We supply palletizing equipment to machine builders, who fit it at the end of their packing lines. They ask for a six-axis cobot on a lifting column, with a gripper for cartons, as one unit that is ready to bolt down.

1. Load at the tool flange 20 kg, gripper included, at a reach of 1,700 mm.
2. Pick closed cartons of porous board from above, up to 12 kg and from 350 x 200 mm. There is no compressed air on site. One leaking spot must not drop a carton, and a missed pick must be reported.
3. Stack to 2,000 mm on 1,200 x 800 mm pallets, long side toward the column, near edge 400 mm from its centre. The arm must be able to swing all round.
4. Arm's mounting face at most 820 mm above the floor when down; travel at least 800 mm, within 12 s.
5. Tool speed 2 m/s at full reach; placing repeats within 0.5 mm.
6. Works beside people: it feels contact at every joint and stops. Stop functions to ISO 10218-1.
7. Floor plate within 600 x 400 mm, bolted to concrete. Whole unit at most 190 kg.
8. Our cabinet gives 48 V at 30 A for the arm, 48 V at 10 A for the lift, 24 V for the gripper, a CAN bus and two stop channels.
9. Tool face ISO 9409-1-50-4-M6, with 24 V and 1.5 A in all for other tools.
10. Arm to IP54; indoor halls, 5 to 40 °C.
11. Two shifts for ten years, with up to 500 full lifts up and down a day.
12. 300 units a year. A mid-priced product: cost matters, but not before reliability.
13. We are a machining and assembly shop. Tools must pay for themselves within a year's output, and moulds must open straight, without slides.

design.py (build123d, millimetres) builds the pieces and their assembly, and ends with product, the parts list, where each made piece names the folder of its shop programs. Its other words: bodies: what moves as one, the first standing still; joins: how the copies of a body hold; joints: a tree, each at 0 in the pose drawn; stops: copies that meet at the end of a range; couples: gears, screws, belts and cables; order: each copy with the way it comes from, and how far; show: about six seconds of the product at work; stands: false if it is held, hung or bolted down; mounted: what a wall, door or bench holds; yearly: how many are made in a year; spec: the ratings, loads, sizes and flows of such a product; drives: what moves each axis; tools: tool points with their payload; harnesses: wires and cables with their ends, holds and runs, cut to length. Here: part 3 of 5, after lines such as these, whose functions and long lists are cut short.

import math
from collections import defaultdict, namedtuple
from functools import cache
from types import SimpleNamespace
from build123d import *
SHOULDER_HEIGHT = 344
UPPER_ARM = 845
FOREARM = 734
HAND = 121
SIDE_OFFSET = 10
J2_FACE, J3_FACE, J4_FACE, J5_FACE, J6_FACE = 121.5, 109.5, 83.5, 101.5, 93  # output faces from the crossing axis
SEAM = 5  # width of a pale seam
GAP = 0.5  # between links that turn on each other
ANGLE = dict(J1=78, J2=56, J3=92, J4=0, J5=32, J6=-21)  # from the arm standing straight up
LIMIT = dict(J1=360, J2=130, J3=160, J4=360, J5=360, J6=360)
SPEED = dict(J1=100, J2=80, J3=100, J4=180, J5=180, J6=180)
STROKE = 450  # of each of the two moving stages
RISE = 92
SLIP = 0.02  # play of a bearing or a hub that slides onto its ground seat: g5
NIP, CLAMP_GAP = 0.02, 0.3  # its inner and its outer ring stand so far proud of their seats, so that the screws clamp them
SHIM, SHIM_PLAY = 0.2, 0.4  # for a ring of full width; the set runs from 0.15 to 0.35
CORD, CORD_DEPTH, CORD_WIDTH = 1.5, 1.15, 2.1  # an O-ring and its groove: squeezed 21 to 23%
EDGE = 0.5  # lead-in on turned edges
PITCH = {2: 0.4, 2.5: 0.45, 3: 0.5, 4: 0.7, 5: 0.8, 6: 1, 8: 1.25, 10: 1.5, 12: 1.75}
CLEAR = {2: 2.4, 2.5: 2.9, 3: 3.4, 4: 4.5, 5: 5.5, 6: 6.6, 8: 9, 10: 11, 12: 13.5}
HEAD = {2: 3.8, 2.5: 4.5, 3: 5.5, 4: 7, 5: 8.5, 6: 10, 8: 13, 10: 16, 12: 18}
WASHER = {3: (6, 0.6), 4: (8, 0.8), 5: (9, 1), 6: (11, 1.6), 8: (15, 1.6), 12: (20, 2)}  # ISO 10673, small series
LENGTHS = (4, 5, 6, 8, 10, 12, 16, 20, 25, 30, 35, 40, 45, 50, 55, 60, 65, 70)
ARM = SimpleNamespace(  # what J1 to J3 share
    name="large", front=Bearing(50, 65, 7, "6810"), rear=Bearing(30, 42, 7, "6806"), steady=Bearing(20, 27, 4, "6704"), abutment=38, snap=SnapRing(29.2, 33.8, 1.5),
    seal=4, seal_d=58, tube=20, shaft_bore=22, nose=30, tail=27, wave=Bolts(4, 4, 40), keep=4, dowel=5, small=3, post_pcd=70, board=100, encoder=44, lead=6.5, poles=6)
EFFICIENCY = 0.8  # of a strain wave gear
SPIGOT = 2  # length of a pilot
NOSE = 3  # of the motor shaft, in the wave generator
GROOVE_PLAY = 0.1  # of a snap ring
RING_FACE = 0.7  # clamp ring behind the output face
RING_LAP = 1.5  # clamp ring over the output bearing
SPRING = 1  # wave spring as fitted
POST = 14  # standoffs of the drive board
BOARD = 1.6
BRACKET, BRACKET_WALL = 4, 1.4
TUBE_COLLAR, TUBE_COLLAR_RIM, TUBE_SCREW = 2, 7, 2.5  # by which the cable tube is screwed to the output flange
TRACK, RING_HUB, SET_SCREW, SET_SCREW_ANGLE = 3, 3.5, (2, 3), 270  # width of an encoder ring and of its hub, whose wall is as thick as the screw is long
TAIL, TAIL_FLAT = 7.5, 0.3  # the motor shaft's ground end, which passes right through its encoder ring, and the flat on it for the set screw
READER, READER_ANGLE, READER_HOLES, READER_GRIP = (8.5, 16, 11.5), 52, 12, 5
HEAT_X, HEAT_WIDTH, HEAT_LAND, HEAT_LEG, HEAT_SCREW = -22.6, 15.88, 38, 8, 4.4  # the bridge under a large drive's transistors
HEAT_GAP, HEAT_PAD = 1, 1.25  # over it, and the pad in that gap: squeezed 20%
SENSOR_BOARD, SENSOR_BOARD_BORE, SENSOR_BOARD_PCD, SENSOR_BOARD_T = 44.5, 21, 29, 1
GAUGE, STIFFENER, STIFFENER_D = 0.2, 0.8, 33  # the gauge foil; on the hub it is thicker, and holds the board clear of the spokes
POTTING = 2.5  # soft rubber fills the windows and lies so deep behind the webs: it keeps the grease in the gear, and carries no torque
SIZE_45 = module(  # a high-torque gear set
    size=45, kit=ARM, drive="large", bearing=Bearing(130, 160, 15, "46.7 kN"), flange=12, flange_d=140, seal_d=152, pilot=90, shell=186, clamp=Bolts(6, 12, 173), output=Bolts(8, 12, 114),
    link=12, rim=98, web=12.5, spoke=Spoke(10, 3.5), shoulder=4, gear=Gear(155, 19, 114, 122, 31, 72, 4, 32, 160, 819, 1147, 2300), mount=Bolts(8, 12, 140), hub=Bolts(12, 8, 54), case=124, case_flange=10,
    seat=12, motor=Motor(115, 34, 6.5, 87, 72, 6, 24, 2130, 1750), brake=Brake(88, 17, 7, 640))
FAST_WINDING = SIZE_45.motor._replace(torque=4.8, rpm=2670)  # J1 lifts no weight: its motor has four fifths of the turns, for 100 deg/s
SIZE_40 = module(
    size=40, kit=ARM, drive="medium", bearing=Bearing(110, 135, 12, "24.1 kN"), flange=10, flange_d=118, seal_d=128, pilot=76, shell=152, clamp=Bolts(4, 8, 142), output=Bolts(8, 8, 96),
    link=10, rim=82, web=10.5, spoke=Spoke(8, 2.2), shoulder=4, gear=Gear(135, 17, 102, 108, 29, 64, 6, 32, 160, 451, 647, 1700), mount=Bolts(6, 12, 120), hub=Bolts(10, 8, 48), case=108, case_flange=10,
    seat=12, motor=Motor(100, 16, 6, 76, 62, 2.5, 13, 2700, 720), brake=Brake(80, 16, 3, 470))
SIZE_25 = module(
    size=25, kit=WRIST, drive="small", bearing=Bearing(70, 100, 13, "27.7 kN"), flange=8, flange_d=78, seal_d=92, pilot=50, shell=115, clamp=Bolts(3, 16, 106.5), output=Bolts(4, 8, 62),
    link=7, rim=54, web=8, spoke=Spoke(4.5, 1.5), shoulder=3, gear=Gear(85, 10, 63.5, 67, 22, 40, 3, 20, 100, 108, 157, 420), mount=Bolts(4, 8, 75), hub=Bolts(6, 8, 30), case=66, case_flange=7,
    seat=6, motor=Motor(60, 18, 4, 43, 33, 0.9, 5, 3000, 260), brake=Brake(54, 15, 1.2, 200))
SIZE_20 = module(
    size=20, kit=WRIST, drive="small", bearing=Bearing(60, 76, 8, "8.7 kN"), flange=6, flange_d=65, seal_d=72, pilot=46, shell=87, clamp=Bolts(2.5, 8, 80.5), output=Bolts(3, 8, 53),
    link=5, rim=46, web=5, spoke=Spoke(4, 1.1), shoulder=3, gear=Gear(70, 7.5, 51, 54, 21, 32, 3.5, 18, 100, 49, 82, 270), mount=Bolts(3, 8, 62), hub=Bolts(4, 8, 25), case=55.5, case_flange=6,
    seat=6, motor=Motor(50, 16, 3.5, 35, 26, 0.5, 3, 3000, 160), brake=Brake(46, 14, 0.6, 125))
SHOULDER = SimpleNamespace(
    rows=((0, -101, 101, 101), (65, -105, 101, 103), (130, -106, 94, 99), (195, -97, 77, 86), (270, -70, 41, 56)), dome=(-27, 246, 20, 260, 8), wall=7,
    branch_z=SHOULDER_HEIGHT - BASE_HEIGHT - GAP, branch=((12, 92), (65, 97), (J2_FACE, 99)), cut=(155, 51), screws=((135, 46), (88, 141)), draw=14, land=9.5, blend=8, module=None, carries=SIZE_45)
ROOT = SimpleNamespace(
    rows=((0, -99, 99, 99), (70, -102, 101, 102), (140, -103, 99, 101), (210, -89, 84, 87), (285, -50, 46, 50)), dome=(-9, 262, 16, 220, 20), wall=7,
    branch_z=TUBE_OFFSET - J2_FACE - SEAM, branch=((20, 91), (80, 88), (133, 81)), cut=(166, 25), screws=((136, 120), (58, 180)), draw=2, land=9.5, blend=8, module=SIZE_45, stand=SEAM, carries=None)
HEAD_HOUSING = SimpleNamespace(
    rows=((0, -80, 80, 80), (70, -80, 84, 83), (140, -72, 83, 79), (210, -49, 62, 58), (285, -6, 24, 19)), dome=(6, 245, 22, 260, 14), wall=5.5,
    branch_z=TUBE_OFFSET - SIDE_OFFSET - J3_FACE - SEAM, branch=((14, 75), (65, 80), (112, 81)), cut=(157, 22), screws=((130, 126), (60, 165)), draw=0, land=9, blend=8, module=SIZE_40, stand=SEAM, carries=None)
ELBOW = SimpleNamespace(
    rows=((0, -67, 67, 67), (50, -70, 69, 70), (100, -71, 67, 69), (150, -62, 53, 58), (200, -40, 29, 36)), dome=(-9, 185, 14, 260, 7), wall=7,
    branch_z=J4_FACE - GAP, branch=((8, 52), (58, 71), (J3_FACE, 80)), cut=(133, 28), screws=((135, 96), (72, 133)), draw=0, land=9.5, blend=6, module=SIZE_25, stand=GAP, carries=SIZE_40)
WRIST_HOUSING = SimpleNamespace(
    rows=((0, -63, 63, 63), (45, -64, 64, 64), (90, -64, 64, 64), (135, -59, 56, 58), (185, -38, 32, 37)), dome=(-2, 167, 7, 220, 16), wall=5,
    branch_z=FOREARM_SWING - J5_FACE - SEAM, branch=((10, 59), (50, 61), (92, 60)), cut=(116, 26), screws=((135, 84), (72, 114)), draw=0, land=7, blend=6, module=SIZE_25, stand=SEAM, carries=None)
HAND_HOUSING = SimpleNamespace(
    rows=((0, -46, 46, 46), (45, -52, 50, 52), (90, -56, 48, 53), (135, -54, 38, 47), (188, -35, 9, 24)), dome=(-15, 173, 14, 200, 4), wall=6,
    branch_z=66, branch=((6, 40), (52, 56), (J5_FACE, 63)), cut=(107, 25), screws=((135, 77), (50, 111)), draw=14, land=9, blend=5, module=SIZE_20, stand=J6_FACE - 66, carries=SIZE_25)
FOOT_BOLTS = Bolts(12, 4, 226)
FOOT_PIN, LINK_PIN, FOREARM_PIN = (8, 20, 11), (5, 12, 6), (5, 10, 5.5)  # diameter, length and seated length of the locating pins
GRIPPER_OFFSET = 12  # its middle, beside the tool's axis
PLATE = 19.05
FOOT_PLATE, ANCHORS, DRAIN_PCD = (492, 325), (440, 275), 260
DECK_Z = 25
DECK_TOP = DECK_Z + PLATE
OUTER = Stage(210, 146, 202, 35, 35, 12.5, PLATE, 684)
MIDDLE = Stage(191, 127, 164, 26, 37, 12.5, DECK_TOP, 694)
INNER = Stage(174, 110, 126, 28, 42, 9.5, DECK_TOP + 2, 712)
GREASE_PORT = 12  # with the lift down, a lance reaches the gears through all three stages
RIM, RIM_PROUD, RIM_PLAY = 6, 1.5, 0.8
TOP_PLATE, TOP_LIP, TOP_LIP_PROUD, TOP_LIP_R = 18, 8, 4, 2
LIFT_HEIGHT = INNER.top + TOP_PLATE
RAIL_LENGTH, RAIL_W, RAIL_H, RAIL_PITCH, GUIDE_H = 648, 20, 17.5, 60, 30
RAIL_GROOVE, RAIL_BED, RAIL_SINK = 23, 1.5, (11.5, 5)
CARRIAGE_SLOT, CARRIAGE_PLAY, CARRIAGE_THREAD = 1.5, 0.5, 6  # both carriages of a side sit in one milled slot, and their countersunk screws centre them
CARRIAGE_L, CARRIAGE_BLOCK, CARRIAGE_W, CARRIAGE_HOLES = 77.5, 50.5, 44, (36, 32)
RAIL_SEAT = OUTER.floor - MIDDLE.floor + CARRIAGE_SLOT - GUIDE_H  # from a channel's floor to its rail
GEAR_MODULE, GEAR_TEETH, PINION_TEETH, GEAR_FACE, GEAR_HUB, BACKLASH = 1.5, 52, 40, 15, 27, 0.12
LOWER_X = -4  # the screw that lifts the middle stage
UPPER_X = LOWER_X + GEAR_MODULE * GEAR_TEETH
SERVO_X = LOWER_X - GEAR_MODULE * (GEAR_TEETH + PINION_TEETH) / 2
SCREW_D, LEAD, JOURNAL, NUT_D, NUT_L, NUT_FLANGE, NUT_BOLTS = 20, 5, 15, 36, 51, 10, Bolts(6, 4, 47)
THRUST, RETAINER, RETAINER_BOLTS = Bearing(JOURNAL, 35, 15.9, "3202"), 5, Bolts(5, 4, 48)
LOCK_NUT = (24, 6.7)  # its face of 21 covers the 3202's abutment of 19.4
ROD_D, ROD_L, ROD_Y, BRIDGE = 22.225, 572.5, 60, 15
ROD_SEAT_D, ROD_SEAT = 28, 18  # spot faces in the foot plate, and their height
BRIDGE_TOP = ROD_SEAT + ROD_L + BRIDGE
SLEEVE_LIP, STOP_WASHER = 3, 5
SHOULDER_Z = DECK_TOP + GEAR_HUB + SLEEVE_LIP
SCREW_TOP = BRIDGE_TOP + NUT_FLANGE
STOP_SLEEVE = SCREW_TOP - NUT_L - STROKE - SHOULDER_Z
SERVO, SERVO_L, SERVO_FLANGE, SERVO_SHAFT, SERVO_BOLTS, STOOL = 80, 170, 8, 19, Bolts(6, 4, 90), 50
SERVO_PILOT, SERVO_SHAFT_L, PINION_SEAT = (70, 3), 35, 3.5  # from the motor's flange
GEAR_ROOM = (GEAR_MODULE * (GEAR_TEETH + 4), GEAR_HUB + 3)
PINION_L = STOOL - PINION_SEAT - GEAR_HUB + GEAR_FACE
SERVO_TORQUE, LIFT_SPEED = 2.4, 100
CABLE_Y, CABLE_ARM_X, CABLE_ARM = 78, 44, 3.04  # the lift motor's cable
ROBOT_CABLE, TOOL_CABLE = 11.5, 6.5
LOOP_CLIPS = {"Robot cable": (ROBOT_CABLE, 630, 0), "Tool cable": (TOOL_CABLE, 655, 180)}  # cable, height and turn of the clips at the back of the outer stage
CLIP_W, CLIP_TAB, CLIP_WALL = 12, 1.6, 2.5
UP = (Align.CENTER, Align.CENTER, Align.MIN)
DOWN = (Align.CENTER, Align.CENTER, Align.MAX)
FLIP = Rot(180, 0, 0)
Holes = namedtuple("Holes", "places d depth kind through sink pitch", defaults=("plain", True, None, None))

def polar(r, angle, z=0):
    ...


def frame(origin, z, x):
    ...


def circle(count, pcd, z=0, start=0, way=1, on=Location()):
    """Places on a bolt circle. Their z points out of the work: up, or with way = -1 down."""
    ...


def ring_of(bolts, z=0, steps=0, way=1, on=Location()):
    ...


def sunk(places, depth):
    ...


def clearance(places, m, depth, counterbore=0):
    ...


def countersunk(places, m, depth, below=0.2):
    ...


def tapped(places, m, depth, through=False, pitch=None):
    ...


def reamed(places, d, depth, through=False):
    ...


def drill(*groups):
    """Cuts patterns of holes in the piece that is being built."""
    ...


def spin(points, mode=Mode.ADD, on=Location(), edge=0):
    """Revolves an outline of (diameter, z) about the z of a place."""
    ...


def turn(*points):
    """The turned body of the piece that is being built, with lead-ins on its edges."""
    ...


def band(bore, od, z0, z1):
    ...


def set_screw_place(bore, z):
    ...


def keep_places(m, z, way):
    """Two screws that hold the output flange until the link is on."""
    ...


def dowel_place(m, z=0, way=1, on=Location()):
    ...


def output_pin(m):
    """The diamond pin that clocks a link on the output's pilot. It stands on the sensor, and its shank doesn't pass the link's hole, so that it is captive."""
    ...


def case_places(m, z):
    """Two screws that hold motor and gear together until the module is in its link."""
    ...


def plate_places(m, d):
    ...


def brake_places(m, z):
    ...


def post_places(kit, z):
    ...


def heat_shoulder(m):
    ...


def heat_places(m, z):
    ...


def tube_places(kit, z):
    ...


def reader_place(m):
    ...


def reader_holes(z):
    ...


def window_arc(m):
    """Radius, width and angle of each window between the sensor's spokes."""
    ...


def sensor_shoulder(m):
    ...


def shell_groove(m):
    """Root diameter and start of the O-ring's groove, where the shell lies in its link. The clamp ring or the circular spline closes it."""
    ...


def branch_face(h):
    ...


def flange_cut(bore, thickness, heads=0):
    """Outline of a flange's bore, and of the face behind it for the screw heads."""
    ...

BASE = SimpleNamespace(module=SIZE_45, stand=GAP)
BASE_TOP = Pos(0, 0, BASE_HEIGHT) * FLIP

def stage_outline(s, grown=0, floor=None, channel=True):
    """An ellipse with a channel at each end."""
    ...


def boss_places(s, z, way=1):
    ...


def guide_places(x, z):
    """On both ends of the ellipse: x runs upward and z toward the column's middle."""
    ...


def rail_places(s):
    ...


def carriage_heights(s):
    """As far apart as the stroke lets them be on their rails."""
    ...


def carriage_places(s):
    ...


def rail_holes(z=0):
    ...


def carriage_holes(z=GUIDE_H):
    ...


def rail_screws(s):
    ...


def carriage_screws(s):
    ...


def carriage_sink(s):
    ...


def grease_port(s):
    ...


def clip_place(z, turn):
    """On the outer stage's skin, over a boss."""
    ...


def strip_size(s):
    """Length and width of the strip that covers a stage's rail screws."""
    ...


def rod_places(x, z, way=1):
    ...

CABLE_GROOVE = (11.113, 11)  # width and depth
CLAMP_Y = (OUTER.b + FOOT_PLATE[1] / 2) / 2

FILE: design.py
def make_foot_plate():
    with BuildPart() as foot:
        with BuildSketch():
            RectangleRounded(*FOOT_PLATE, 25)
            with GridLocations(*ANCHORS, 2, 2):
                Circle(10, mode=Mode.SUBTRACT)
        extrude(amount=PLATE)
        with BuildSketch(Plane.XY.offset(PLATE)):
            SlotCenterPoint((LOWER_X, OUTER.b), (LOWER_X, CABLE_Y), CABLE_GROOVE[0])
        extrude(amount=-CABLE_GROOVE[1], mode=Mode.SUBTRACT)
        with Locations(*rod_places(LOWER_X, ROD_SEAT)):
            Cylinder(ROD_SEAT_D / 2, PLATE, align=UP, mode=Mode.SUBTRACT)
        drill(clearance(boss_places(OUTER, 0, -1), 8, PLATE, 9), clearance(rod_places(LOWER_X, 0, -1), 10, PLATE, 11),
              tapped(circle(2, 28, PLATE, on=Pos(LOWER_X, CLAMP_Y, 0)), 4, 9), Holes(circle(4, DRAIN_PCD, PLATE, 45), 6.6, PLATE),
              Holes(boss_places(MIDDLE, PLATE), 15, PLATE))  # ways for the deck's screws
    return foot.part


def make_cable_clamp():
    """Squeezes the lift's cable by 0.4 in its groove."""
    with BuildPart() as clamp:
        with BuildSketch():
            SlotOverall(40, 12)
        extrude(amount=5)
        Box(CABLE_GROOVE[0] - 0.6, 12, CABLE_GROOVE[1] - 3, align=DOWN)
        with Locations(Pos(0, 0, TOOL_CABLE / 2 - CABLE_GROOVE[1] - 0.4) * Rot(90, 0, 0)):
            Hole(TOOL_CABLE / 2)
        with GridLocations(28, 1, 2, 1):
            Hole(CLEAR[4] / 2)
    return clamp.part


def make_cable_arm():
    """On the lower nut's bridge; the cable's loop hangs from a gland in its tip."""
    tip = (CABLE_ARM_X - LOWER_X, CABLE_Y - ROD_Y)
    with BuildPart() as arm:
        with BuildSketch():
            SlotCenterPoint(Vector(tip) / 2, tip, 20)
        extrude(amount=CABLE_ARM)
        drill(clearance([Pos(0, 0, CABLE_ARM)], 10, CABLE_ARM), tapped([Pos(*tip, CABLE_ARM)], 12, CABLE_ARM, True, 1.5))
    return arm.part


def make_cable_gland():
    with BuildPart() as gland:
        with BuildSketch():
            RegularPolygon(7.5, 6, major_radius=False)
        extrude(amount=14)
        spin([(0, -6), (12, -6), (12, 0), (14, 0), (14, 16), (10, 19), (0, 19)])
        Hole(TOOL_CABLE / 2)
    return gland.part


DECK_WINDOW = ((110, 44), (110, 88), (76, 102))  # corners of one half; it passes a push rod and the whole belly of the cable's loop


def stool_pins(on=Location(), way=1):
    return circle(2, SERVO + 2, 0, 122, way, on)


def make_motor_stool():
    """Dowelled to the deck, it takes the motor's pilot, and so sets the gears' centre distance. It is open toward the screw's gear."""
    with BuildPart() as stool:
        with BuildSketch():
            RectangleRounded(SERVO, SERVO, 5)
            Circle((SERVO_PILOT[0] + SLIP) / 2, mode=Mode.SUBTRACT)
        extrude(amount=STOOL)
        with Locations((LOWER_X - SERVO_X, 0, 0)):
            Cylinder(GEAR_ROOM[0] / 2, GEAR_ROOM[1], align=UP, mode=Mode.SUBTRACT)
        drill(clearance(ring_of(SERVO_BOLTS, 0, 0.5, -1), SERVO_BOLTS.m, STOOL), reamed(stool_pins(way=-1), 5, 6.5))
    return stool.part


def make_deck():
    with BuildPart() as deck:
        with BuildSketch():
            add(stage_outline(MIDDLE))
            with BuildSketch(mode=Mode.SUBTRACT) as window:
                Polygon(*DECK_WINDOW, *[(-x, y) for x, y in reversed(DECK_WINDOW)], align=None)
                fillet(window.vertices(), 20)
            with Locations((LOWER_X, -ROD_Y)):
                Circle(ROD_D / 2 + 3, mode=Mode.SUBTRACT)
        extrude(amount=PLATE)
        for x in (LOWER_X, UPPER_X):
            spin(flange_cut(THRUST.od, THRUST.width)[:-1] + [(29, -THRUST.width), (29, -PLATE), (0, -PLATE)], Mode.SUBTRACT, Pos(x, 0, PLATE))
            drill(tapped(ring_of(RETAINER_BOLTS, PLATE, 0.5, on=Pos(x, 0, 0)), RETAINER_BOLTS.m, 12.5))
        drill(countersunk(boss_places(MIDDLE, 0, -1), 6, PLATE), tapped(ring_of(SERVO_BOLTS, PLATE, 0.5, on=Pos(SERVO_X, 0, 0)), SERVO_BOLTS.m, 13.5),
              reamed(stool_pins(Pos(SERVO_X, 0, PLATE)), 5, 6))
    return deck.part


def make_top_plate():
    with BuildPart() as plate:
        extrude(stage_outline(INNER), amount=TOP_PLATE - TOP_LIP)
        with BuildSketch(Plane.XY.offset(TOP_PLATE - TOP_LIP)):
            add(stage_outline(INNER, TOP_LIP_PROUD))
        extrude(amount=TOP_LIP)
        fillet(plate.edges().group_by(Axis.Z)[-1], TOP_LIP_R)
        drill(clearance(boss_places(INNER, TOP_PLATE), 8, TOP_PLATE, 8.2), clearance(rod_places(UPPER_X, TOP_PLATE), 10, TOP_PLATE, 10.2),
              tapped(ring_of(FOOT_BOLTS, TOP_PLATE, 0.5), FOOT_BOLTS.m, TOP_PLATE, True), reamed(circle(2, FOOT_BOLTS.pcd, TOP_PLATE), 8, 11))
    return plate.part


def rail_bar(length, play):
    w, waist, h = RAIL_W / 2 + play, 7.3 + play, RAIL_H
    with BuildPart() as bar:
        with BuildSketch(Plane.YZ):
            Polygon((0, -play), (w, -play), (w, h * 0.45), (waist, h * 0.58), (waist, h * 0.68), (w, h * 0.8), (w, h * 0.95 + play), (w - h * 0.05, h + play), (0, h + play), align=None)
            mirror(about=Plane.YZ)
        extrude(amount=length / 2, both=True)
    return bar.part


def make_rail():
    with BuildPart() as rail:
        add(rail_bar(RAIL_LENGTH, 0))
        with Locations(*rail_holes()):
            Hole(3, 10)
    return rail.part


def make_carriage():
    with BuildPart() as carriage:
        with Locations((0, 0, 4.6)):
            Box(CARRIAGE_BLOCK, CARRIAGE_W, GUIDE_H - 4.6, align=UP)
            Box(CARRIAGE_L, CARRIAGE_W - 1.5, GUIDE_H - 6.6, align=UP)
        add(rail_bar(CARRIAGE_L, 0.15), mode=Mode.SUBTRACT)
        with Locations(*carriage_holes()):
            Hole(2.5, CARRIAGE_THREAD)
    return carriage.part


def make_key(width, length):
    """DIN 6885 A, lying along z."""
    with BuildPart() as key:
        with BuildSketch(Plane.YZ):
            SlotOverall(length, width, rotation=90)
        extrude(amount=width)
    return key.part


SCREW_KEY = Pos(JOURNAL / 2 - 3, 0, -16)
SERVO_KEY = Pos(SERVO_SHAFT / 2 - 3.5, 0, -20.5)


def make_ball_screw():
    end, top = DECK_TOP - THRUST.width - SHOULDER_Z, SCREW_TOP - SHOULDER_Z
    with BuildPart() as screw:
        spin([(0, end - 7.5), (JOURNAL, end - 7.5), (JOURNAL, 0), (SCREW_D, 0), (SCREW_D, top), (6, top), (6, top - 14), (0, top - 14)], edge=0.4)
        with Locations(SCREW_KEY):
            add(make_key(5, 18), mode=Mode.SUBTRACT)
    return screw.part


def make_ball_nut():
    with BuildPart() as nut:
        spin([(SCREW_D, NUT_FLANGE - NUT_L), (NUT_D, NUT_FLANGE - NUT_L), (NUT_D, 0), (58, 0), (58, NUT_FLANGE), (SCREW_D, NUT_FLANGE)], edge=EDGE)
        Box(44, 60, 2 * NUT_L, mode=Mode.INTERSECT)
        drill(clearance(ring_of(NUT_BOLTS, NUT_FLANGE, 0.5) + circle(2, NUT_BOLTS.pcd, NUT_FLANGE, 90), NUT_BOLTS.m, NUT_FLANGE))
    return nut.part


def make_lock_nut():
    od, height = LOCK_NUT
    with BuildPart() as nut:
        spin([(JOURNAL, 0), (od - 3, 0), (od, 0.9), (od, height), (JOURNAL, height)])
        with PolarLocations(od / 2, 4):
            Box(3, 4, height, align=UP, mode=Mode.SUBTRACT)
    return nut.part


def make_nut_bridge():
    with BuildPart() as bridge:
        with BuildSketch() as outline:
            Polygon(*[(i * x, i * y) for i in (1, -1) for x, y in ((26, -28), (26, 28), (12, ROD_Y + 13), (-12, ROD_Y + 13))], align=None)
            fillet(outline.vertices(), 10)
            Circle(NUT_D / 2 + 0.25, mode=Mode.SUBTRACT)
        extrude(amount=BRIDGE)
        drill(tapped(ring_of(NUT_BOLTS, BRIDGE, 0.5), NUT_BOLTS.m, BRIDGE, True), clearance(rod_places(0, BRIDGE), 10, BRIDGE))
    return bridge.part


def make_push_rod():
    with BuildPart() as rod:
        turn(*band(0, ROD_D, 0, ROD_L))
        drill(tapped([Pos(0, 0, ROD_L), FLIP], 10, 22))
    return rod.part


def make_retainer():
    with BuildPart() as ring:
        turn(*band(29, 60, 0, RETAINER))
        drill(clearance(ring_of(RETAINER_BOLTS, RETAINER, 0.5), RETAINER_BOLTS.m, RETAINER))
    return ring.part


def make_stop_sleeve():
    """Its lip is clamped between the gear and the screw's shoulder."""
    with BuildPart() as sleeve:
        turn((JOURNAL + 0.1, -SLEEVE_LIP), (30, -SLEEVE_LIP), (30, STOP_SLEEVE), (SCREW_D + 0.3, STOP_SLEEVE), (SCREW_D + 0.3, 0), (JOURNAL + 0.1, 0))
    return sleeve.part


def make_stop_washer():
    with BuildPart() as washer:
        turn(*band(0, 30, 0, STOP_WASHER))
        drill(clearance([Pos(0, 0, STOP_WASHER)], 6, STOP_WASHER))
    return washer.part


def gear_outline(teeth):
    """Involute teeth of 20 degrees, one of them on +x."""
    pitch = GEAR_MODULE * teeth / 2
    base, root, tip = pitch * math.cos(math.radians(20)), pitch - 1.25 * GEAR_MODULE, pitch + GEAR_MODULE
    involute = lambda r: math.tan(math.acos(min(base / r, 1))) - math.acos(min(base / r, 1))
    half = lambda r: math.degrees((math.pi * GEAR_MODULE / 2 - BACKLASH) / (2 * pitch) + involute(pitch) - involute(r))
    with BuildSketch() as outline:
        with BuildLine():
            for k in range(teeth):
                flanks = [[polar(r, 360 * k / teeth + side * half(r)) for r in (root, pitch, tip)] for side in (-1, 1)]
                ThreePointArc(*flanks[0])
                Line(flanks[0][2], flanks[1][2])
                ThreePointArc(*flanks[1])
                Line(flanks[1][0], polar(root, 360 * (k + 1) / teeth - half(root)))
        make_face()
    return outline.sketch


def make_gear(teeth, bore, key, hub, length):
    """Teeth at the top, z = 0, and a hub below them."""
    with BuildPart() as gear:
        tip = GEAR_MODULE * (teeth + 2)
        turn((bore + 0.02, 0), (tip, 0), (tip, -GEAR_FACE), (hub, -GEAR_FACE), (hub, -length), (bore + 0.02, -length))
        extrude(gear_outline(teeth), amount=length, both=True, mode=Mode.INTERSECT)
        Box(bore / 2 + key / 2 - 0.2, key, 2 * length, align=(Align.MIN, Align.CENTER, Align.CENTER), mode=Mode.SUBTRACT)
    return gear.part


def make_screw_gear():
    return make_gear(GEAR_TEETH, JOURNAL, 5, 24, GEAR_HUB)


def make_motor_pinion():
    return make_gear(PINION_TEETH, SERVO_SHAFT, 6, 34, PINION_L)


SERVO_PLUG = (0, SERVO / 2 + 16, SERVO_L - 36)


def make_servo():
    with BuildPart() as case:
        with BuildSketch():
            RectangleRounded(SERVO, SERVO, 5)
        extrude(amount=SERVO_L)
        with Locations(*ring_of(SERVO_BOLTS, SERVO_FLANGE, 0.5)):
            Box(16, 16, SERVO_L, align=UP, mode=Mode.SUBTRACT)
        with Locations(SERVO_PLUG):  # terminal box; the cable leaves it downward
            Box(30, 34, 36, align=UP)
        Cylinder(SERVO_PILOT[0] / 2, SERVO_PILOT[1], align=DOWN)
        Hole(12.6, 60)
        drill(clearance(ring_of(SERVO_BOLTS, SERVO_FLANGE, 0.5), SERVO_BOLTS.m, SERVO_FLANGE))
    return case.part


def make_servo_shaft():
    end = -SERVO_SHAFT_L
    with BuildPart() as shaft:
        spin([(0, end + 14), (6, end + 14), (6, end), (SERVO_SHAFT, end), (SERVO_SHAFT, -PINION_SEAT), (25, -PINION_SEAT), (25, 59.9), (0, 59.9)])
        with Locations(SERVO_KEY):
            add(make_key(6, 18), mode=Mode.SUBTRACT)
    return shaft.part


# ================================================================ links and their frames
LINK_0 = Pos(0, 0, LIFT_HEIGHT + 2 * RISE)
LINK_1 = LINK_0 * Rot(0, 0, ANGLE["J1"]) * Pos(0, 0, SHOULDER_HEIGHT)
LINK_2 = LINK_1 * Rot(0, ANGLE["J2"], 0)
LINK_3 = LINK_2 * Pos(0, -SIDE_OFFSET, UPPER_ARM) * Rot(0, ANGLE["J3"], 0)
LINK_4 = LINK_3 * Rot(0, 0, ANGLE["J4"])
LINK_5 = LINK_4 * Pos(0, 0, FOREARM) * Rot(0, ANGLE["J5"], 0)
LINK_6 = LINK_5 * Rot(0, 0, ANGLE["J6"])
AT_FLOOR, AT_MIDDLE, AT_INNER = Location(), Pos(0, 0, RISE), Pos(0, 0, 2 * RISE)
AT_SHOULDER = LINK_1 * frame((0, 0, -SHOULDER.branch_z), (0, 0, 1), (0, -1, 0))
AT_ROOT = LINK_2 * frame((0, -J2_FACE - SEAM, 0), (0, -1, 0), (0, 0, 1))
AT_HEAD = LINK_2 * frame((0, -SIDE_OFFSET - J3_FACE - SEAM, UPPER_ARM), (0, -1, 0), (0, 0, -1))
AT_ELBOW = LINK_3 * frame((0, 0, ELBOW.branch_z), (0, 0, -1), (0, -1, 0))
AT_WRIST = LINK_4 * frame((0, J5_FACE + SEAM, FOREARM), (0, 1, 0), (0, 0, -1))
AT_HAND = LINK_5 * frame((0, 0, HAND_HOUSING.branch_z), (0, 0, -1), (0, 1, 0))
AT_TOOL = LINK_6 * Pos(0, 0, HAND)
AT_GRIPPER = AT_TOOL * Pos(0, -GRIPPER_OFFSET, 0)

# fixed, out: the module's frame on the link that houses it, and on the link that its output is bolted to. sense: +1 if that is the next link.
Axle = namedtuple("Axle", "name m housed_in bolted_to fixed out sense axis")

J1, J2, J3, J4, J5, J6 = AXLES = (
    Axle("J1", SIZE_45, "inner stage", "shoulder", LINK_0 * BASE_TOP * Pos(0, 0, -BASE.stand), AT_SHOULDER * FLIP, 1, Plane(LINK_1).z_dir),
    Axle("J2", SIZE_45, "upper arm", "shoulder", AT_ROOT * Pos(0, 0, -ROOT.stand), AT_SHOULDER * branch_face(SHOULDER), -1, Plane(LINK_2).y_dir),
    Axle("J3", SIZE_40, "upper arm", "elbow", AT_HEAD * Pos(0, 0, -HEAD_HOUSING.stand), AT_ELBOW * branch_face(ELBOW), 1, Plane(LINK_3).y_dir),
    Axle("J4", SIZE_25, "elbow", "forearm", AT_ELBOW * Pos(0, 0, -ELBOW.stand), LINK_4 * Pos(0, 0, J4_FACE) * FLIP, 1, Plane(LINK_4).z_dir),
    Axle("J5", SIZE_25, "forearm", "wrist", AT_WRIST * Pos(0, 0, -WRIST_HOUSING.stand), AT_HAND * branch_face(HAND_HOUSING), 1, Plane(LINK_5).y_dir),
    Axle("J6", SIZE_20, "wrist", "flange", AT_HAND * Pos(0, 0, -HAND_HOUSING.stand), LINK_6 * Pos(0, 0, J6_FACE) * FLIP, 1, Plane(LINK_6).z_dir))

# ================================================================ parts list, places and order of assembly
ALUMINIUM, STRONG_ALUMINIUM, CASTING, EXTRUSION, SHEET_ALUMINIUM = "aluminium 6061-T6", "aluminium 7075-T6", "aluminium A356", "aluminium 6063-T6", "aluminium 5052-H32"
STEEL, ALLOY_STEEL, MOULDING, NYLON, ACETAL = "steel C45", "alloy steel 42CrMo4", "PC-ABS V0", "PA12", "acetal (POM)"
NAVY, SILVER, PALE, BLACK = "#1a2338 paint", "#d3d4d6 paint", "#c4c8ce plastic", "#17181a plastic"
PIECES, PLACES, BODIES, JOINS = {}, defaultdict(list), defaultdict(list, {"foot": []}), []
JOINTS, COUPLES, DRIVES, STOPS = [], [], [], []
COPY = {}  # copies that the wiring refers to


def spot(place, point=(0, 0, 0)):
    return [round(v, 3) for v in (place * Pos(point)).position]


def way(place, direction=(0, 0, 1)):
    return [round(v, 6) for v in ((place * Pos(direction)).position - place.position).normalized()]


def made(name, material, finish):
    PIECES[name] = {"folder": name.lower().replace(" ", "_"), "material": material, "finish": finish}
    return name


def bought(name, what, material, finish, grams, threads=(), **more):
    PIECES[name] = {"bought": what, "material": material, "finish": finish, "grams": round(grams, 1), **({"threads": list(threads)} if threads else {}), **more}
    return name


def threads(places, d, depth, male=False, pitch=None):
    return [{"male": male, "d": d, "pitch": pitch or PITCH[d], "from": spot(place), "to": spot(place, (0, 0, -depth))} for place in places]


def ring_grams(bore, od, length, density=7.8):
    return math.pi / 4 * (od ** 2 - bore ** 2) * length * density / 1000


def put(name, place, body, *joins):
    """Places a copy on a body; joins are pairs of another copy and the kind of join."""
    PLACES[name].append(place)
    copy = f"{name}-{len(PLACES[name])}"
    BODIES[body].append(copy)
    JOINS.extend([copy, other, kind] for other, kind in joins)
    return copy


def step(copies, on, travel, direction=(0, 0, 1)):
    """Brings copies in along an axis of a place: from its plus side, or with a negative travel from its minus side."""
    return {"put": [copies] if isinstance(copies, str) else list(copies), "from": way(on, Vector(direction) * travel), "travel": abs(travel)}


def first(*copies):
    return {"put": list(copies)}


def group(name, steps, on, travel):
    return [{"group": name, "steps": steps}, step("@" + name, on, travel)]


def moves(on, *shifts):
    return [[round(v, 3) for v in (on * Pos(shift)).position - on.position] for shift in shifts]


def outward(on):
    """The rest of a screw's way, if it comes in from the side toward the axis of a place."""
    def rest(place):
        x, y, _ = Plane(on).to_local_coords(place.position)
        return moves(on, Vector(x, y).normalized() * 150)
    return rest


def through_wall(place):
    """The rest of a screw's way, if it comes straight through a hole in a wall on its driver."""
    return moves(place, (0, 0, 180))


def into_branch(h, on):
    """The rest of the way of a branch's screws: the lower ones through their holes, the upper ones over the seam."""
    def rest(place):
        return through_wall(place) if Plane(on).to_local_coords(place.position).Z < h.branch_z + 1 else moves(on, (-60, 0, 0), (-70, 0, 110))
    return rest


def screws(places, m, grip, thread, body, standard="ISO4762", rest=None, **more):
    """The longest stock screws that pass the grip and stay within the thread, one step for each way in."""
    washer = WASHER[m][1] if standard == "WASHER" else 0
    length = grip + thread if standard == "TAPPING" else max(size for size in LENGTHS if size <= washer + grip + thread + 0.01)
    size = f"{m}x{length}" if standard == "TAPPING" else f"M{m}x{length}"
    name = {"ISO4762": "Cap", "WASHER": "Washer cap", "ISO10642": "Countersunk", "ISO7380": "Button", "TAPPING": "Tapping"}[standard] + " screw " + size
    PIECES.setdefault(name, {"bought": f"{standard} {size}"}).update(more)
    if washer:
        bought(name, f"hexagon socket cap screw {size}, 10.9, with captive hardened washer, ISO 10644", "alloy steel", "blackened steel",
               ring_grams(0, 0.9 * m, length) + ring_grams(0, HEAD[m], 0.9 * m + washer), threads([Pos(0, 0, -m)], m, length - washer - m, True))
    sides = defaultdict(list)
    for place in places:
        path = moves(place, (0, 0, length + (2 if standard == "ISO10642" else 0.5))) + (rest(place) if rest else [])
        sides[tuple(map(tuple, path))].append(put(name, place, body))
    return [{"put": side, "path": [list(move) for move in path]} for path, side in sides.items()]


def dowels(places, d, length, seated, body, host):
    """Pins pressed so deep into their host."""
    name = f"Dowel {d}x{length}"
    PIECES[name] = {"bought": f"ISO2338 {d}x{length}"}
    return step([put(name, place, body, (host, "press")) for place in sunk(places, seated)], places[0], seated + 1)


def diamond_pin(place, other, body, host, d, length, seated, shank=None):
    """It is relieved toward the other locator, a dowel or a pilot, so that both go in though their distance scatters."""
    size = f"{d} x {length}" + (f", on a shank of {shank} x {seated}" if shank else "")
    diamond = bought(f"Diamond pin {d}x{length}", f"diamond locating pin {size}, hardened and ground, to press in", "alloy steel", "ground steel", ring_grams(0, shank or d, 0.85 * length))
    foot = frame(place.position, Plane(place).z_dir, other.position - place.position) * Pos(0, 0, -seated)
    return step(put(diamond, foot, body, (host, "press")), place, seated + 1)


def pin_pair(places, d, length, seated, body, host):
    """A dowel and a diamond pin."""
    near, far = places
    pins = dowels([near], d, length, seated, body, host)
    pins["put"] += diamond_pin(far, near, body, host, d, length, seated)["put"]
    return pins


def bearing(b, kind, place, housing, shaft):
    what, pitch = f"{kind} {b.bore} x {b.od} x {b.width}, {b.name}", (b.bore + b.od) / 2
    return [put(bought(f"Bearing {b.bore}x{b.od} {side} ring", what, "bearing steel", "ground steel", ring_grams(*span, b.width, 6.6)), place, body)
            for side, span, body in (("outer", (pitch, b.od), housing), ("inner", (b.bore, pitch), shaft))]


def lip_seal(bore, od, width):
    return bought(f"Shaft seal {bore}", f"slim rotary shaft seal {bore} x {od} x {width}, nbr", "rubber", "black rubber", ring_grams(bore, od, width, 2))


def o_ring(name, bore, cord):
    return bought(name, f"O-ring {bore} x {cord}, NBR 70", "rubber NBR", "black rubber", max(0.1, ring_grams(0, cord, math.pi * (bore + cord), 1.25)))


def board(name):
    return made(name, "FR4", "green")


def build_gear_head(a):
    """Torque sensor, output bearing, seal and strain wave gear."""
    m, kit, g, fixed, out = a.m, a.m.kit, a.m.gear, a.housed_in, a.bolted_to
    sensor = put(made(f"Torque sensor {m.size}", ALLOY_STEEL, "blackened steel"), a.out, out)
    foil = put(bought(f"Gauge foil {m.size}", f"foil strain gauges, two full bridges, 1 kilohm, 3.3 V, span {m.rim - 2}", "polyimide", "#c8801e plastic", 0.7),
               a.out * Pos(0, 0, m.web_z) * FLIP, out, (sensor, "glue"))
    r, width, _ = window_arc(m)
    potting = put(bought(f"Sensor potting {m.size}", "fluorosilicone potting compound, 25 Shore A, grease-proof, poured", "silicone rubber", "grey rubber",
                         ring_grams(2 * r - width, 2 * r + width, POTTING + 0.6 * m.spoke.thickness, 1.3)), a.out, out, (sensor, "glue"))
    shim_size = m.bearing.bore + SHIM_PLAY, m.flange_d
    shim = put(bought(f"Bearing shim {m.size}", "precision shim ring {} x {}, hardened, picked from 0.15 to 0.35 thick in steps of 0.01".format(*shim_size), "spring steel", "bright steel",
                      ring_grams(*shim_size, SHIM)), a.out * Pos(0, 0, sensor_shoulder(m) - SHIM), out)
    amplifier = put(board("Sensor board"), a.out * Pos(0, 0, m.web_z - STIFFENER) * FLIP, out, (foil, "solder"))
    cord = put(o_ring(f"Tube O-ring {kit.name}", kit.tube, CORD), a.out * Pos(0, 0, m.web_z + m.web / 2), out)
    rings = bearing(m.bearing, "crossed roller bearing", a.out * Pos(0, 0, m.flange), fixed, out)
    flange = put(made(f"Output flange {m.size}", STEEL, "blackened steel"), a.out, out)
    shell = put(made(f"Gear shell {m.size}", STRONG_ALUMINIUM, "aluminium"), a.fixed, fixed)
    clamp = put(made(f"Clamp ring {m.size}", STRONG_ALUMINIUM, "aluminium"), a.fixed, fixed)
    seal = put(lip_seal(m.flange_d, m.seal_d, kit.seal + 1), a.fixed * Pos(0, 0, RING_FACE + EDGE), fixed, (clamp, "press"))
    cup = put(bought(f"Flexspline {m.size}", gear_name(m), "alloy steel", "bright steel", 0.2 * g.grams), a.out * Pos(0, 0, m.cup_z), out)
    spline = put(bought(f"Circular spline {m.size}", gear_name(m), "cast iron", "grey steel", 0.5 * g.grams), a.fixed * Pos(0, 0, m.spline_z), fixed)
    COPY.update({(a.name, "amplifier"): amplifier, (a.name, "cup"): cup})
    keep, sink, boss = kit.keep + 0.5, RING_FACE + m.clamp.m + 0.3, g.boss_height
    return [first(sensor), step(foil, a.out, -20), {"put": [potting], "in_place": "poured"}, {"put": [cord], "in_place": "opened"}, step(amplifier, a.out, -20),
            *screws(circle(2, SENSOR_BOARD_PCD, m.web_z - STIFFENER - SENSOR_BOARD_T, 90, -1, a.out), 2, STIFFENER + SENSOR_BOARD_T, 4, out),
            step(shim, a.out, -30), step(rings, a.out, -30), step(flange, a.out, -20),
            *screws([a.out * p for p in keep_places(m, keep, -1)], kit.keep, m.flange - keep, 2 * kit.keep + 1, out),
            diamond_pin(*dowel_place(m, GAP, -1, a.out), a.out * Pos(0, 0, GAP), out, flange, *output_pin(m)),
            step(shell, a.fixed, 30), step(clamp, a.fixed, -30),
            *screws(ring_of(m.clamp, sink, 0, -1, a.fixed), m.clamp.m, m.flange + RING_LAP + CLAMP_GAP - sink, 2 * m.clamp.m + 2, fixed), step(seal, a.fixed, -20),
            step(cup, a.out, g.cup + 10), *screws(ring_of(m.hub, m.cup_z + boss, 0.5, on=a.out), m.hub.m, boss, m.web - 0.5, out), step(spline, a.fixed, g.width + 10)]


def gear_name(m):
    return f"strain wave reducer, hollow cup component set {m.size}, {m.gear.ratio} to 1, {m.gear.average} N m average, {m.gear.peak} N m peak"


def build_motor(a):
    """Frameless motor on its hollow shaft, with wave generator and brake."""
    m, kit, on, fixed, spinning = a.m, a.m.kit, a.fixed, a.housed_in, f"{a.name} rotor"
    motor, model = (FAST_WINDING, "45 fast") if a is J1 else (m.motor, m.size)
    motor_name = f"frameless torque motor {motor.od} x {motor.stack}, bore {motor.bore}, 48 V {motor.amps} A, {motor.torque} N m, {motor.rpm} rpm"
    brake_name = f"spring-applied hollow brake with sliding disc {m.brake.torque} N m, 48 V 12 W, {m.brake.od} x {m.brake.length}"
    brake_threads = threads(post_places(kit, m.back_z), kit.small, 6) + threads([reader_place(m) * p for p in reader_holes(0)], 2, 6)
    case = put(made(f"Motor case {m.size}", ALUMINIUM, "aluminium"), on, fixed)
    shaft = put(made(f"Motor shaft {m.size}", ALLOY_STEEL, "ground steel"), on, spinning)
    seal = put(lip_seal(kit.front.bore, kit.seal_d, kit.seal), on * Pos(0, 0, m.front_z - SPRING) * FLIP, fixed, (case, "press"))
    stator = put(bought(f"Stator {model}", motor_name, "laminated silicon steel", "steel", 0.55 * motor.grams), on * Pos(0, 0, m.stack_z), fixed, (case, "glue"))
    coils = put(bought(f"Windings {model}", motor_name, "copper, potted", "copper", 0.18 * motor.grams), on * Pos(0, 0, m.stack_z), fixed)
    rotor = put(bought(f"Rotor {model}", motor_name, "steel ring with neodymium magnets", "nickel", 0.27 * motor.grams), on * Pos(0, 0, m.stack_z), spinning, (shaft, "glue"))
    plate = put(made(f"End plate {m.size}", ALUMINIUM, "aluminium"), on, fixed)
    front = bearing(kit.front, "thin section ball bearing", on * Pos(0, 0, m.front_z), fixed, spinning)
    rear = bearing(kit.rear, "thin section ball bearing", on * Pos(0, 0, m.rear_z), fixed, spinning)
    JOINS.extend([[front[1], shaft, "press"], [rear[1], shaft, "press"]])
    clip = put(bought(f"Snap ring {kit.rear.bore}", f"snap ring for a shaft of {kit.rear.bore}, {kit.snap.width} thick, without lugs", "spring steel", "blackened steel", ring_grams(*kit.snap), flexible=True),
               on * Pos(0, 0, m.brake_z + GROOVE_PLAY / 2), spinning, (shaft, "snap"))
    spring = put(bought(f"Wave spring {kit.name}", f"wave spring washer for a bearing seat of {kit.front.od}, free height 2.5", "spring steel", "blackened steel", 2 if kit is ARM else 0.5),
                 on * Pos(0, 0, m.front_z - SPRING), fixed)
    plug = put(bought(f"Wave generator {m.size}", gear_name(m), "bearing steel", "bright steel", 0.3 * m.gear.grams), on * Pos(0, 0, m.spline_z), spinning)
    inner_seal = put(lip_seal(kit.tube, kit.nose, kit.seal), on * Pos(0, 0, m.case_z - NOSE) * FLIP, spinning, (plug, "press"))
    brake = put(bought(f"Brake {m.size}", brake_name, "mild steel S235", "zinc steel", 0.88 * m.brake.grams, brake_threads), on, fixed)
    disc = put(bought(f"Brake disc {m.size}", brake_name, "steel hub with linings", "blackened steel", 0.12 * m.brake.grams), on, spinning)
    COPY.update({(a.name, "windings"): coils, (a.name, "brake"): brake})
    JOINTS.append({"name": spinning, "type": "hinge", "on": fixed, "moves": spinning, "at": spot(on, (0, 0, m.stack_z)), "axis": list(a.axis)})
    COUPLES.append({"follows": spinning, "drive": a.name, "ratio": -a.sense * m.gear.ratio, "between": [plug, COPY[a.name, "cup"]], "unit": True})
    rated = min(m.gear.average, round(motor.torque * m.gear.ratio * EFFICIENCY))
    DRIVES.append({"joint": a.name, "by": [stator, rotor], "rated": rated, "peak": round(m.gear.peak * motor.torque / m.motor.torque), "speed": SPEED[a.name], "brake": True})
    length, hub = round(m.back_z - m.case_z) + 15, NOSE + kit.seal
    # The front bearing is pressed onto the bare shaft. The smallest stator's bore doesn't pass it, and so that stator goes in after the shaft.
    fit_stator, fit_shaft = [step([stator, coils], on, length)], group(f"{a.name} shaft", [first(shaft), step(front, on, -25), step(rotor, on, length)], on, length)
    return [first(case), step(seal, on, -15), step(spring, on, length), *(fit_shaft + fit_stator if m is SIZE_20 else fit_stator + fit_shaft),
            step(plate, on, 45), *screws([on * p for p in sunk(plate_places(m, m.case), 0.2)], 3, (m.case - motor.od) / 2 - 0.2, 6.3, fixed, "ISO10642"),
            step(rear, on, 35), step(clip, on, 25), step([brake, disc], on, 35), *screws([on * p for p in brake_places(m, m.brake_z + 10)], kit.small, 10, 7, fixed),
            step(plug, on, -15), step(inner_seal, on, -25), *screws(ring_of(kit.wave, m.case_z - hub, 0, -1, on), kit.wave.m, hub, 1.6 * kit.wave.m + 1, spinning)]


def fit_encoder_ring(side, kit, bore, hub_z, on, body, tip):
    """A ring and its set screw, whose tip stands so far inside the bore."""
    (size, length), hole = SET_SCREW, set_screw_place(bore, hub_z)
    grams = ring_grams(bore, kit.encoder, TRACK) + ring_grams(bore, bore + 2 * length, RING_HUB)
    ring = put(bought(f"{side} encoder ring {kit.name}", f"magnetic encoder ring {kit.encoder} on a hub for a set screw, bore {round(bore)}, absolute", "steel", "blackened steel", grams,
                      threads([hole], size, length)), on, body)
    PIECES["Set screw"] = {"bought": f"ISO4026 M{size}x{length}"}
    return [step(ring, on, 20), step(put("Set screw", on * hole * Pos(0, 0, -tip), body), on * hole, length + 1)]


def build_module(a):
    """A joint module as it leaves its test stand."""
    m, kit, on, fixed = a.m, a.m.kit, a.fixed, a.housed_in
    links = (fixed, a.bolted_to)[::a.sense]
    JOINTS.append({"name": a.name, "type": "hinge", "on": links[0], "moves": links[1], "at": spot(on, (0, 0, m.flange + m.bearing.width / 2)), "axis": list(a.axis),
                   "range": [-LIMIT[a.name] - ANGLE[a.name], LIMIT[a.name] - ANGLE[a.name]]})
    steps = [*build_gear_head(a), *group(f"{a.name} motor", build_motor(a), on, m.gear.width + 10),
             *screws([on * p for p in case_places(m, m.seat_z - 0.2)], kit.keep, m.case_flange + m.gear.width - 0.2, 2 * kit.keep + 2.5, fixed, "ISO10642")]
    tube, spinning = put(made(f"Cable tube {m.size}", STEEL, "blackened steel"), a.out, a.bolted_to), f"{a.name} rotor"
    motor_ring = fit_encoder_ring("Motor", kit, kit.tail, 0, on * Pos(0, 0, m.tail_z), spinning, TAIL_FLAT)
    output_ring = fit_encoder_ring("Output", kit, kit.steady.bore, TRACK, on * Pos(0, 0, m.track_z), a.bolted_to, SLIP / 2)
    reader = put(bought("Encoder reader", "two-track magnetic encoder read head, absolute 18 bit, with a turn counter that needs no battery, BiSS, 5 V 0.5 W", "PBT-GF30", BLACK, 4), on * reader_place(m), fixed)
    COPY.update({(a.name, "tube"): tube, (a.name, "reader"): reader})
    root, start = shell_groove(m)
    seal = put(o_ring(f"Shell O-ring {m.size}", round(0.98 * root), CORD), on * Pos(0, 0, start + CORD_WIDTH / 2), fixed)
    return [*steps, {"put": [seal], "in_place": "opened"}, *motor_ring, step(tube, a.out, -round(m.top_z) - 15),
            *screws([a.out * p for p in tube_places(kit, -SPIGOT - TUBE_COLLAR)], TUBE_SCREW, TUBE_COLLAR, 4, a.bolted_to), *output_ring, step(reader, on, 25),
            *screws([on * reader_place(m) * p for p in reader_holes(READER_GRIP)], 2, READER_GRIP, 5, fixed)]


def fasten_module(a):
    """From behind: the screws that draw a module onto its seat, then its heat bridge, drive board, steady bearing and bracket."""
    m, kit, on, fixed = a.m, a.m.kit, a.fixed, a.housed_in
    post = bought(f"Standoff {kit.name}", f"male-female hexagon standoff M{kit.small} x {POST} + 5, brass", "brass", "brass", 2,
                  threads([Location()], kit.small, 5, True) + threads([Pos(0, 0, POST)], kit.small, 7))
    steps = screws(ring_of(m.mount, m.seat_z + m.seat, 0.5, on=on), m.mount.m, m.seat + m.case_flange + m.gear.width, 2 * m.mount.m, fixed, "WASHER")
    if kit is ARM:
        bridge = put(made(f"Heat bridge {m.size}", ALUMINIUM, "aluminium"), on * frame((HEAT_X, 0, m.brake_z), (-1, 0, 0), (0, -1, 0)), fixed)  # on thermal paste
        pad = put(bought("Heat pad", f"thermal gap pad {HEAT_PAD} thick, 5 W/m K, insulating, self-adhesive", "silicone rubber", "grey rubber", 2),
                  on * Pos(HEAT_X - HEAT_WIDTH / 2, 0, m.board_z - HEAT_GAP), fixed, (bridge, "glue"))
        steps += [step(bridge, on, 40), *screws([on * p for p in heat_places(m, m.brake_z + heat_shoulder(m))], kit.small, heat_shoulder(m), 10, fixed), step(pad, on, 20)]
    posts = [put(post, on * p, fixed) for p in post_places(kit, m.back_z)]
    drive = COPY[a.name, "board"] = put(board(f"Drive board {m.drive}"), on * Pos(0, 0, m.board_z), fixed)
    steady = bearing(kit.steady, "thin section ball bearing", on * Pos(0, 0, m.top_z), fixed, a.bolted_to)
    bracket = COPY[a.name, "bracket"] = put(made(f"Cable bracket {kit.name}", NYLON, "white plastic"), on * Pos(0, 0, m.top_z), fixed, (steady[0], "glue"))
    return [*steps, step(posts, on, 10), *[{"put": copies, "path": moves(on, (0, 0, 12), (-25, 0, 120))} for copies in ([drive], steady, [bracket])],
            *screws([on * p for p in post_places(kit, m.top_z + BRACKET)], kit.small, BRACKET + BOARD, 6, fixed)]


def house_module(a, h, name, on):
    """A casting with its module and its pale seam ring."""
    casting = put(made(name, CASTING, NAVY), on, a.housed_in)
    steps = [first(casting), *group(f"{a.name} module", build_module(a), on, -round(a.m.top_z) - 10), *fasten_module(a)]
    ring = put(made(f"Seam ring {a.m.size}", ACETAL, PALE), a.fixed, a.housed_in)
    return [*steps, step(ring, on, -25)]


def bolt_output(a, rest=None):
    m = a.m
    return screws(ring_of(m.output, -m.link, 0, -1, a.out), m.output.m, m.link + m.flange, 1.5 * m.output.m + 0.5, a.bolted_to, "ISO4762" if a is J6 else "WASHER", rest)


def build_ball_screw(x, body, nut_body, nut_place, phase):
    """A screw with its nut, bridge, lower stop and gear."""
    name = f"ball screw and nut {SCREW_D} x {LEAD}, thread {round(SCREW_TOP - SHOULDER_Z)} long, 15.2 kN, with wipers and long-term lubrication unit"
    on, top, end = AT_MIDDLE * Pos(x, 0, SHOULDER_Z) * Rot(0, 0, phase), SCREW_TOP - SHOULDER_Z, DECK_TOP - THRUST.width - SHOULDER_Z
    screw = put(bought("Ball screw", name, "bearing steel", "bright steel", 1290,
                       threads([Pos(0, 0, top)], SCREW_D, top, True, LEAD) + threads([Pos(0, 0, top)], 6, 14) + threads([Pos(0, 0, end + 1)], JOURNAL, 8.5, True, 1)), on, body)
    nut = put(bought("Ball nut", name, "bearing steel", "grey steel", 338, threads([Pos(0, 0, NUT_FLANGE)], SCREW_D, NUT_L, pitch=LEAD)), nut_place, nut_body)
    bridge = put(made("Nut bridge", ALUMINIUM, "aluminium"), nut_place * Pos(0, 0, -BRIDGE), nut_body)
    key = put(bought("Screw key", "parallel key DIN6885 A 5 x 5 x 18, steel C45", STEEL, "bright steel", 3.3), on * SCREW_KEY, body)
    gear = put(made("Screw gear", STEEL, "blackened steel"), on * Pos(0, 0, -SLEEVE_LIP), body)
    sleeve = put(made("Stop sleeve", STEEL, "blackened steel"), on, body)
    JOINTS.append({"name": body, "type": "hinge", "on": "middle stage", "moves": body, "at": spot(on, (0, 0, end + THRUST.width / 2)), "axis": [0, 0, 1]})
    return [first(screw, nut), step(bridge, nut_place, -round(top)), *screws(ring_of(NUT_BOLTS, NUT_FLANGE, 0.5, on=nut_place), NUT_BOLTS.m, NUT_FLANGE, BRIDGE, nut_body),
            step(sleeve, on, -100), step(key, on, 10, (1, 0, 0)), step(gear, on, -55)]


def fit_washer(on, body, grip=STOP_WASHER):
    return [step(put(made("Stop washer", STEEL, "blackened steel"), on, body), on, 10), *screws([on * Pos(0, 0, STOP_WASHER)], 6, grip, 12, body)]


def build_servo():
    name = "flange servo motor 80, 48 V 750 W, 2.4 N m, with drive, multi-turn absolute encoder and holding brake"
    on = AT_MIDDLE * Pos(SERVO_X, 0, DECK_TOP + STOOL)
    turned = on * Rot(0, 0, 180 / PINION_TEETH)
    face = turned * Pos(0, 0, -PINION_SEAT - PINION_L) * FLIP
    case = put(bought("Lift motor", name, "aluminium", "black paint", 3350), on, "middle stage")
    shaft = put(bought("Lift motor shaft", name, "steel", "bright steel", 290, threads([Pos(0, 0, -SERVO_SHAFT_L) * FLIP], 6, 14)), turned, "lift rotor")
    key = put(bought("Motor key", "parallel key DIN6885 A 6 x 6 x 18, steel C45", STEEL, "bright steel", 4.7), turned * SERVO_KEY, "lift rotor")
    pinion = put(made("Motor pinion", STEEL, "blackened steel"), face, "lift rotor")
    JOINTS.append({"name": "lift rotor", "type": "hinge", "on": "middle stage", "moves": "lift rotor", "at": spot(on), "axis": [0, 0, 1]})
    return [first(case, shaft), step(key, turned, 10, (1, 0, 0)), step(pinion, face, 40), *fit_washer(face, "lift rotor", STOP_WASHER + PINION_SEAT + PINION_L - SERVO_SHAFT_L)]


def build_stage(s, name, on, body):
    """An extrusion with its rails and their cover strips."""
    stage = put(made(f"{name} stage", EXTRUSION, SILVER), on, body)
    steps = [first(stage)]
    if s is not INNER:
        rail = bought("Rail", GUIDE_NAME, "bearing steel", "ground steel", 1410, threads(rail_holes(), 6, 10))
        bed = bought("Rail bed", "filled epoxy resin, poured as a bedding", "epoxy resin", "grey resin", 42)
        for place in [on * p for p in rail_places(s)]:
            steps += [{"put": [put(bed, place, body, (stage, "glue"))], "in_place": "poured"}, step(put(rail, place, body), place, 30)]
        steps += screws([on * p for p in sunk(rail_screws(s), RAIL_SINK[1])], 6, RAIL_SEAT - RAIL_SINK[1], 9, body, "ISO7380")
        for place in guide_places(s.floor, s.top - strip_size(s)[0] / 2):
            steps.append(step(put(made(f"{name} cover strip", SHEET_ALUMINIUM, SILVER), on * place * FLIP, body, (stage, "glue")), place, -40))
    if s is not OUTER:
        carriage = bought("Carriage", GUIDE_NAME, "bearing steel", "ground steel", 300, threads(carriage_holes(), 5, CARRIAGE_THREAD))
        steps += [step(put(carriage, on * place, body), on * place, -60) for place in carriage_places(s)]
        steps += screws([on * p for p in sunk(carriage_screws(s), carriage_sink(s))], 5, s.channel_wall - CARRIAGE_SLOT - carriage_sink(s), CARRIAGE_THREAD, body, "ISO10642")
    else:
        bung = bought("Grease plug", f"rubber blanking plug for a hole of {GREASE_PORT}", "rubber", "black rubber", 1)
        steps.append(step(put(bung, grease_port(s) * FLIP, body, (stage, "press")), grease_port(s), 15))
        for cable, (d, z, turn) in LOOP_CLIPS.items():
            clip, place = bought(f"{cable} clip", f"rubber-lined cable clamp DIN 3016 for {d}, {CLIP_W} wide", "steel", "zinc steel", 0.7 * d), clip_place(z, turn)
            steps += [step(put(clip, place, body), place, 15), *screws([place * Pos(0, 0, CLIP_TAB)], 5, CLIP_TAB, 8.5, body, "ISO7380")]
    return steps


def fit_rim(s, name, on, body):
    rim = put(made(f"{name} wiper rim", ACETAL, BLACK), on * Pos(0, 0, s.top), body)
    return [step(rim, on, RISE + 30), *screws([on * p for p in boss_places(s, s.top + RIM - 0.2)], 4, RIM, 8, body, "ISO10642")]


GUIDE_NAME = f"profile rail and carriages 20, tapped from below, {RAIL_LENGTH} long, 17.8 kN, with long-term lubrication units"
CONNECTOR_NAME = "heavy-duty rectangular connector set, size 3A: housing with locking lever, gasket, hood, boot and inserts of 3 poles of 40 A, 4 of 10 A and earth"
LOWER_NUT = Pos(LOWER_X, 0, BRIDGE_TOP)
UPPER_NUT = AT_INNER * Pos(UPPER_X, 0, INNER.top - ROD_L - BRIDGE) * FLIP


def build_deck():
    """The lift's drive: one motor turns two screws opposite ways."""
    on, body = AT_MIDDLE, "middle stage"
    steps = [first(put(made("Deck", ALUMINIUM, "aluminium"), on * Pos(0, 0, DECK_Z), body))]
    for x, spindle, nut_body, nut_place, phase in ((LOWER_X, "lower screw", "foot", LOWER_NUT, 0), (UPPER_X, "upper screw", "inner stage", UPPER_NUT, 180 / GEAR_TEETH)):
        seat = on * Pos(x, 0, DECK_TOP)
        under = seat * Pos(0, 0, -THRUST.width)
        lock = bought("Lock nut", f"self-locking slotted bearing nut M{JOURNAL} x 1", "steel", "zinc steel", 13, threads([FLIP], JOURNAL, LOCK_NUT[1], pitch=1))
        steps += [step(bearing(THRUST, "double row angular contact ball bearing", under, body, spindle), on, 25), step(put(made("Bearing retainer", ALUMINIUM, "aluminium"), seat, body), on, 10),
                  *screws(ring_of(RETAINER_BOLTS, RETAINER, 0.5, on=seat), RETAINER_BOLTS.m, RETAINER, 12, body),
                  *group(spindle, build_ball_screw(x, spindle, nut_body, nut_place, phase), on, 60), step(put(lock, under * FLIP, spindle), on, -15),
                  *fit_washer(on * Pos(x, 0, SCREW_TOP), spindle)]
    steps += [step([put(made("Push rod", ALUMINIUM, "aluminium"), AT_INNER * p, "inner stage") for p in rod_places(UPPER_X, INNER.top - ROD_L)], on, 20),
              *screws([UPPER_NUT * p for p in rod_places(0, 0)], 10, BRIDGE, 20, "inner stage")]
    seat = on * Pos(SERVO_X, 0, DECK_TOP)
    return [*steps, pin_pair(stool_pins(seat), *LINK_PIN, body, "Deck-1"), step(put(made("Motor stool", ALUMINIUM, "aluminium"), seat, body), on, 40), *group("lift motor", build_servo(), on, 60),
            *screws(ring_of(SERVO_BOLTS, STOOL + SERVO_FLANGE, 0.5, on=seat), SERVO_BOLTS.m, STOOL + SERVO_FLANGE, 13, body)]


def build_lift():
    """The drive and its cable are fitted in the open; then the stages are lowered over them."""
    for name, on, moves in (("lift", "foot", "middle stage"), ("upper lift", "middle stage", "inner stage")):
        JOINTS.append({"name": name, "type": "slide", "on": on, "moves": moves, "at": [0, 0, carriage_heights(MIDDLE)[1] + RISE], "axis": [0, 0, 1], "range": [-RISE, STROKE - RISE]})
    foot = put(made("Foot plate", "mild steel S235", "dark grey paint"), AT_FLOOR, "foot")
    rods = [put(made("Push rod", ALUMINIUM, "aluminium"), p, "foot") for p in rod_places(LOWER_X, ROD_SEAT)]
    near, far = rod_places(LOWER_X, BRIDGE_TOP)
    clamp, top = Pos(LOWER_X, CLAMP_Y, PLATE), AT_INNER * Pos(0, 0, INNER.top)
    gland = bought("Cable gland", "cable gland M12 x 1.5 for 3 to 6.5, nylon", "PA6", BLACK, 3, threads([Location()], 12, 6, True, 1.5))
    steps = [first(foot), step(rods, AT_FLOOR, 20), *screws(rod_places(LOWER_X, 11, -1), 10, ROD_SEAT - 11, 20, "foot"),
             *group("lift drive", build_deck(), AT_FLOOR, 600),
             step(put(made("Cable arm", SHEET_ALUMINIUM, "aluminium"), near, "foot"), AT_FLOOR, 320), *screws([near * Pos(0, 0, CABLE_ARM), far], 10, BRIDGE, 20, "foot"),
             step(put(gland, Pos(CABLE_ARM_X, CABLE_Y, near.position.Z + CABLE_ARM), "foot"), AT_FLOOR, 15),
             step(put(made("Cable clamp", NYLON, "white plastic"), clamp, "foot"), AT_FLOOR, 20), *screws(circle(2, 28, 5, on=clamp), 4, 5, 8, "foot"),
             *group("middle stage", build_stage(MIDDLE, "Middle", AT_MIDDLE, "middle stage"), AT_FLOOR, 800),
             *screws([AT_MIDDLE * p for p in boss_places(MIDDLE, DECK_Z + 0.2, -1)], 6, PLATE, 20, "middle stage", "ISO10642", through_wall),
             *group("outer stage", build_stage(OUTER, "Outer", AT_FLOOR, "foot"), AT_FLOOR, 900), *screws(boss_places(OUTER, 9, -1), 8, PLATE - 9, 21, "foot"),
             *fit_rim(OUTER, "Outer", AT_FLOOR, "foot"), *group("inner stage", build_stage(INNER, "Inner", AT_INNER, "inner stage"), AT_FLOOR, 700),
             *fit_rim(MIDDLE, "Middle", AT_MIDDLE, "middle stage"), step(put(made("Top plate", ALUMINIUM, SILVER), top, "inner stage"), top, 20),
             *screws([top * p for p in boss_places(INNER, TOP_PLATE - 8.2)], 8, TOP_PLATE - 8.2, 21, "inner stage"),
             *screws([top * p for p in rod_places(UPPER_X, TOP_PLATE - 10.2)], 10, TOP_PLATE - 10.2, 20, "inner stage")]
    COUPLES.extend([
        {"follows": "lower screw", "drive": "lift", "ratio": 360 / LEAD, "between": ["Ball screw-1", "Ball nut-1"], "unit": True},
        {"follows": "lift rotor", "drive": "lower screw", "ratio": -GEAR_TEETH / PINION_TEETH, "between": ["Motor pinion-1", "Screw gear-1"]},
        {"follows": "upper screw", "drive": "lower screw", "ratio": -1, "between": ["Screw gear-2", "Screw gear-1"]},
        {"follows": "upper lift", "drive": "upper screw", "ratio": -LEAD / 360, "between": ["Ball nut-2", "Ball screw-2"], "unit": True}])
    STOPS.extend([
        {"joint": "lift", "at": -RISE, "between": ["Stop washer-1", "Ball nut-1"]}, {"joint": "lift", "at": STROKE - RISE, "between": ["Stop sleeve-1", "Ball nut-1"]}])
    thrust = SERVO_TORQUE * 1000 * GEAR_TEETH / PINION_TEETH * 2 * math.pi / LEAD * 0.88  # at the middle stage; the top moves twice as far
    DRIVES.append({"joint": "lift", "by": ["Lift motor-1", "Lift motor shaft-1"], "rated": round(thrust, -1), "peak": round(3 * thrust, -1), "speed": LIFT_SPEED / 2, "brake": True})
    return steps
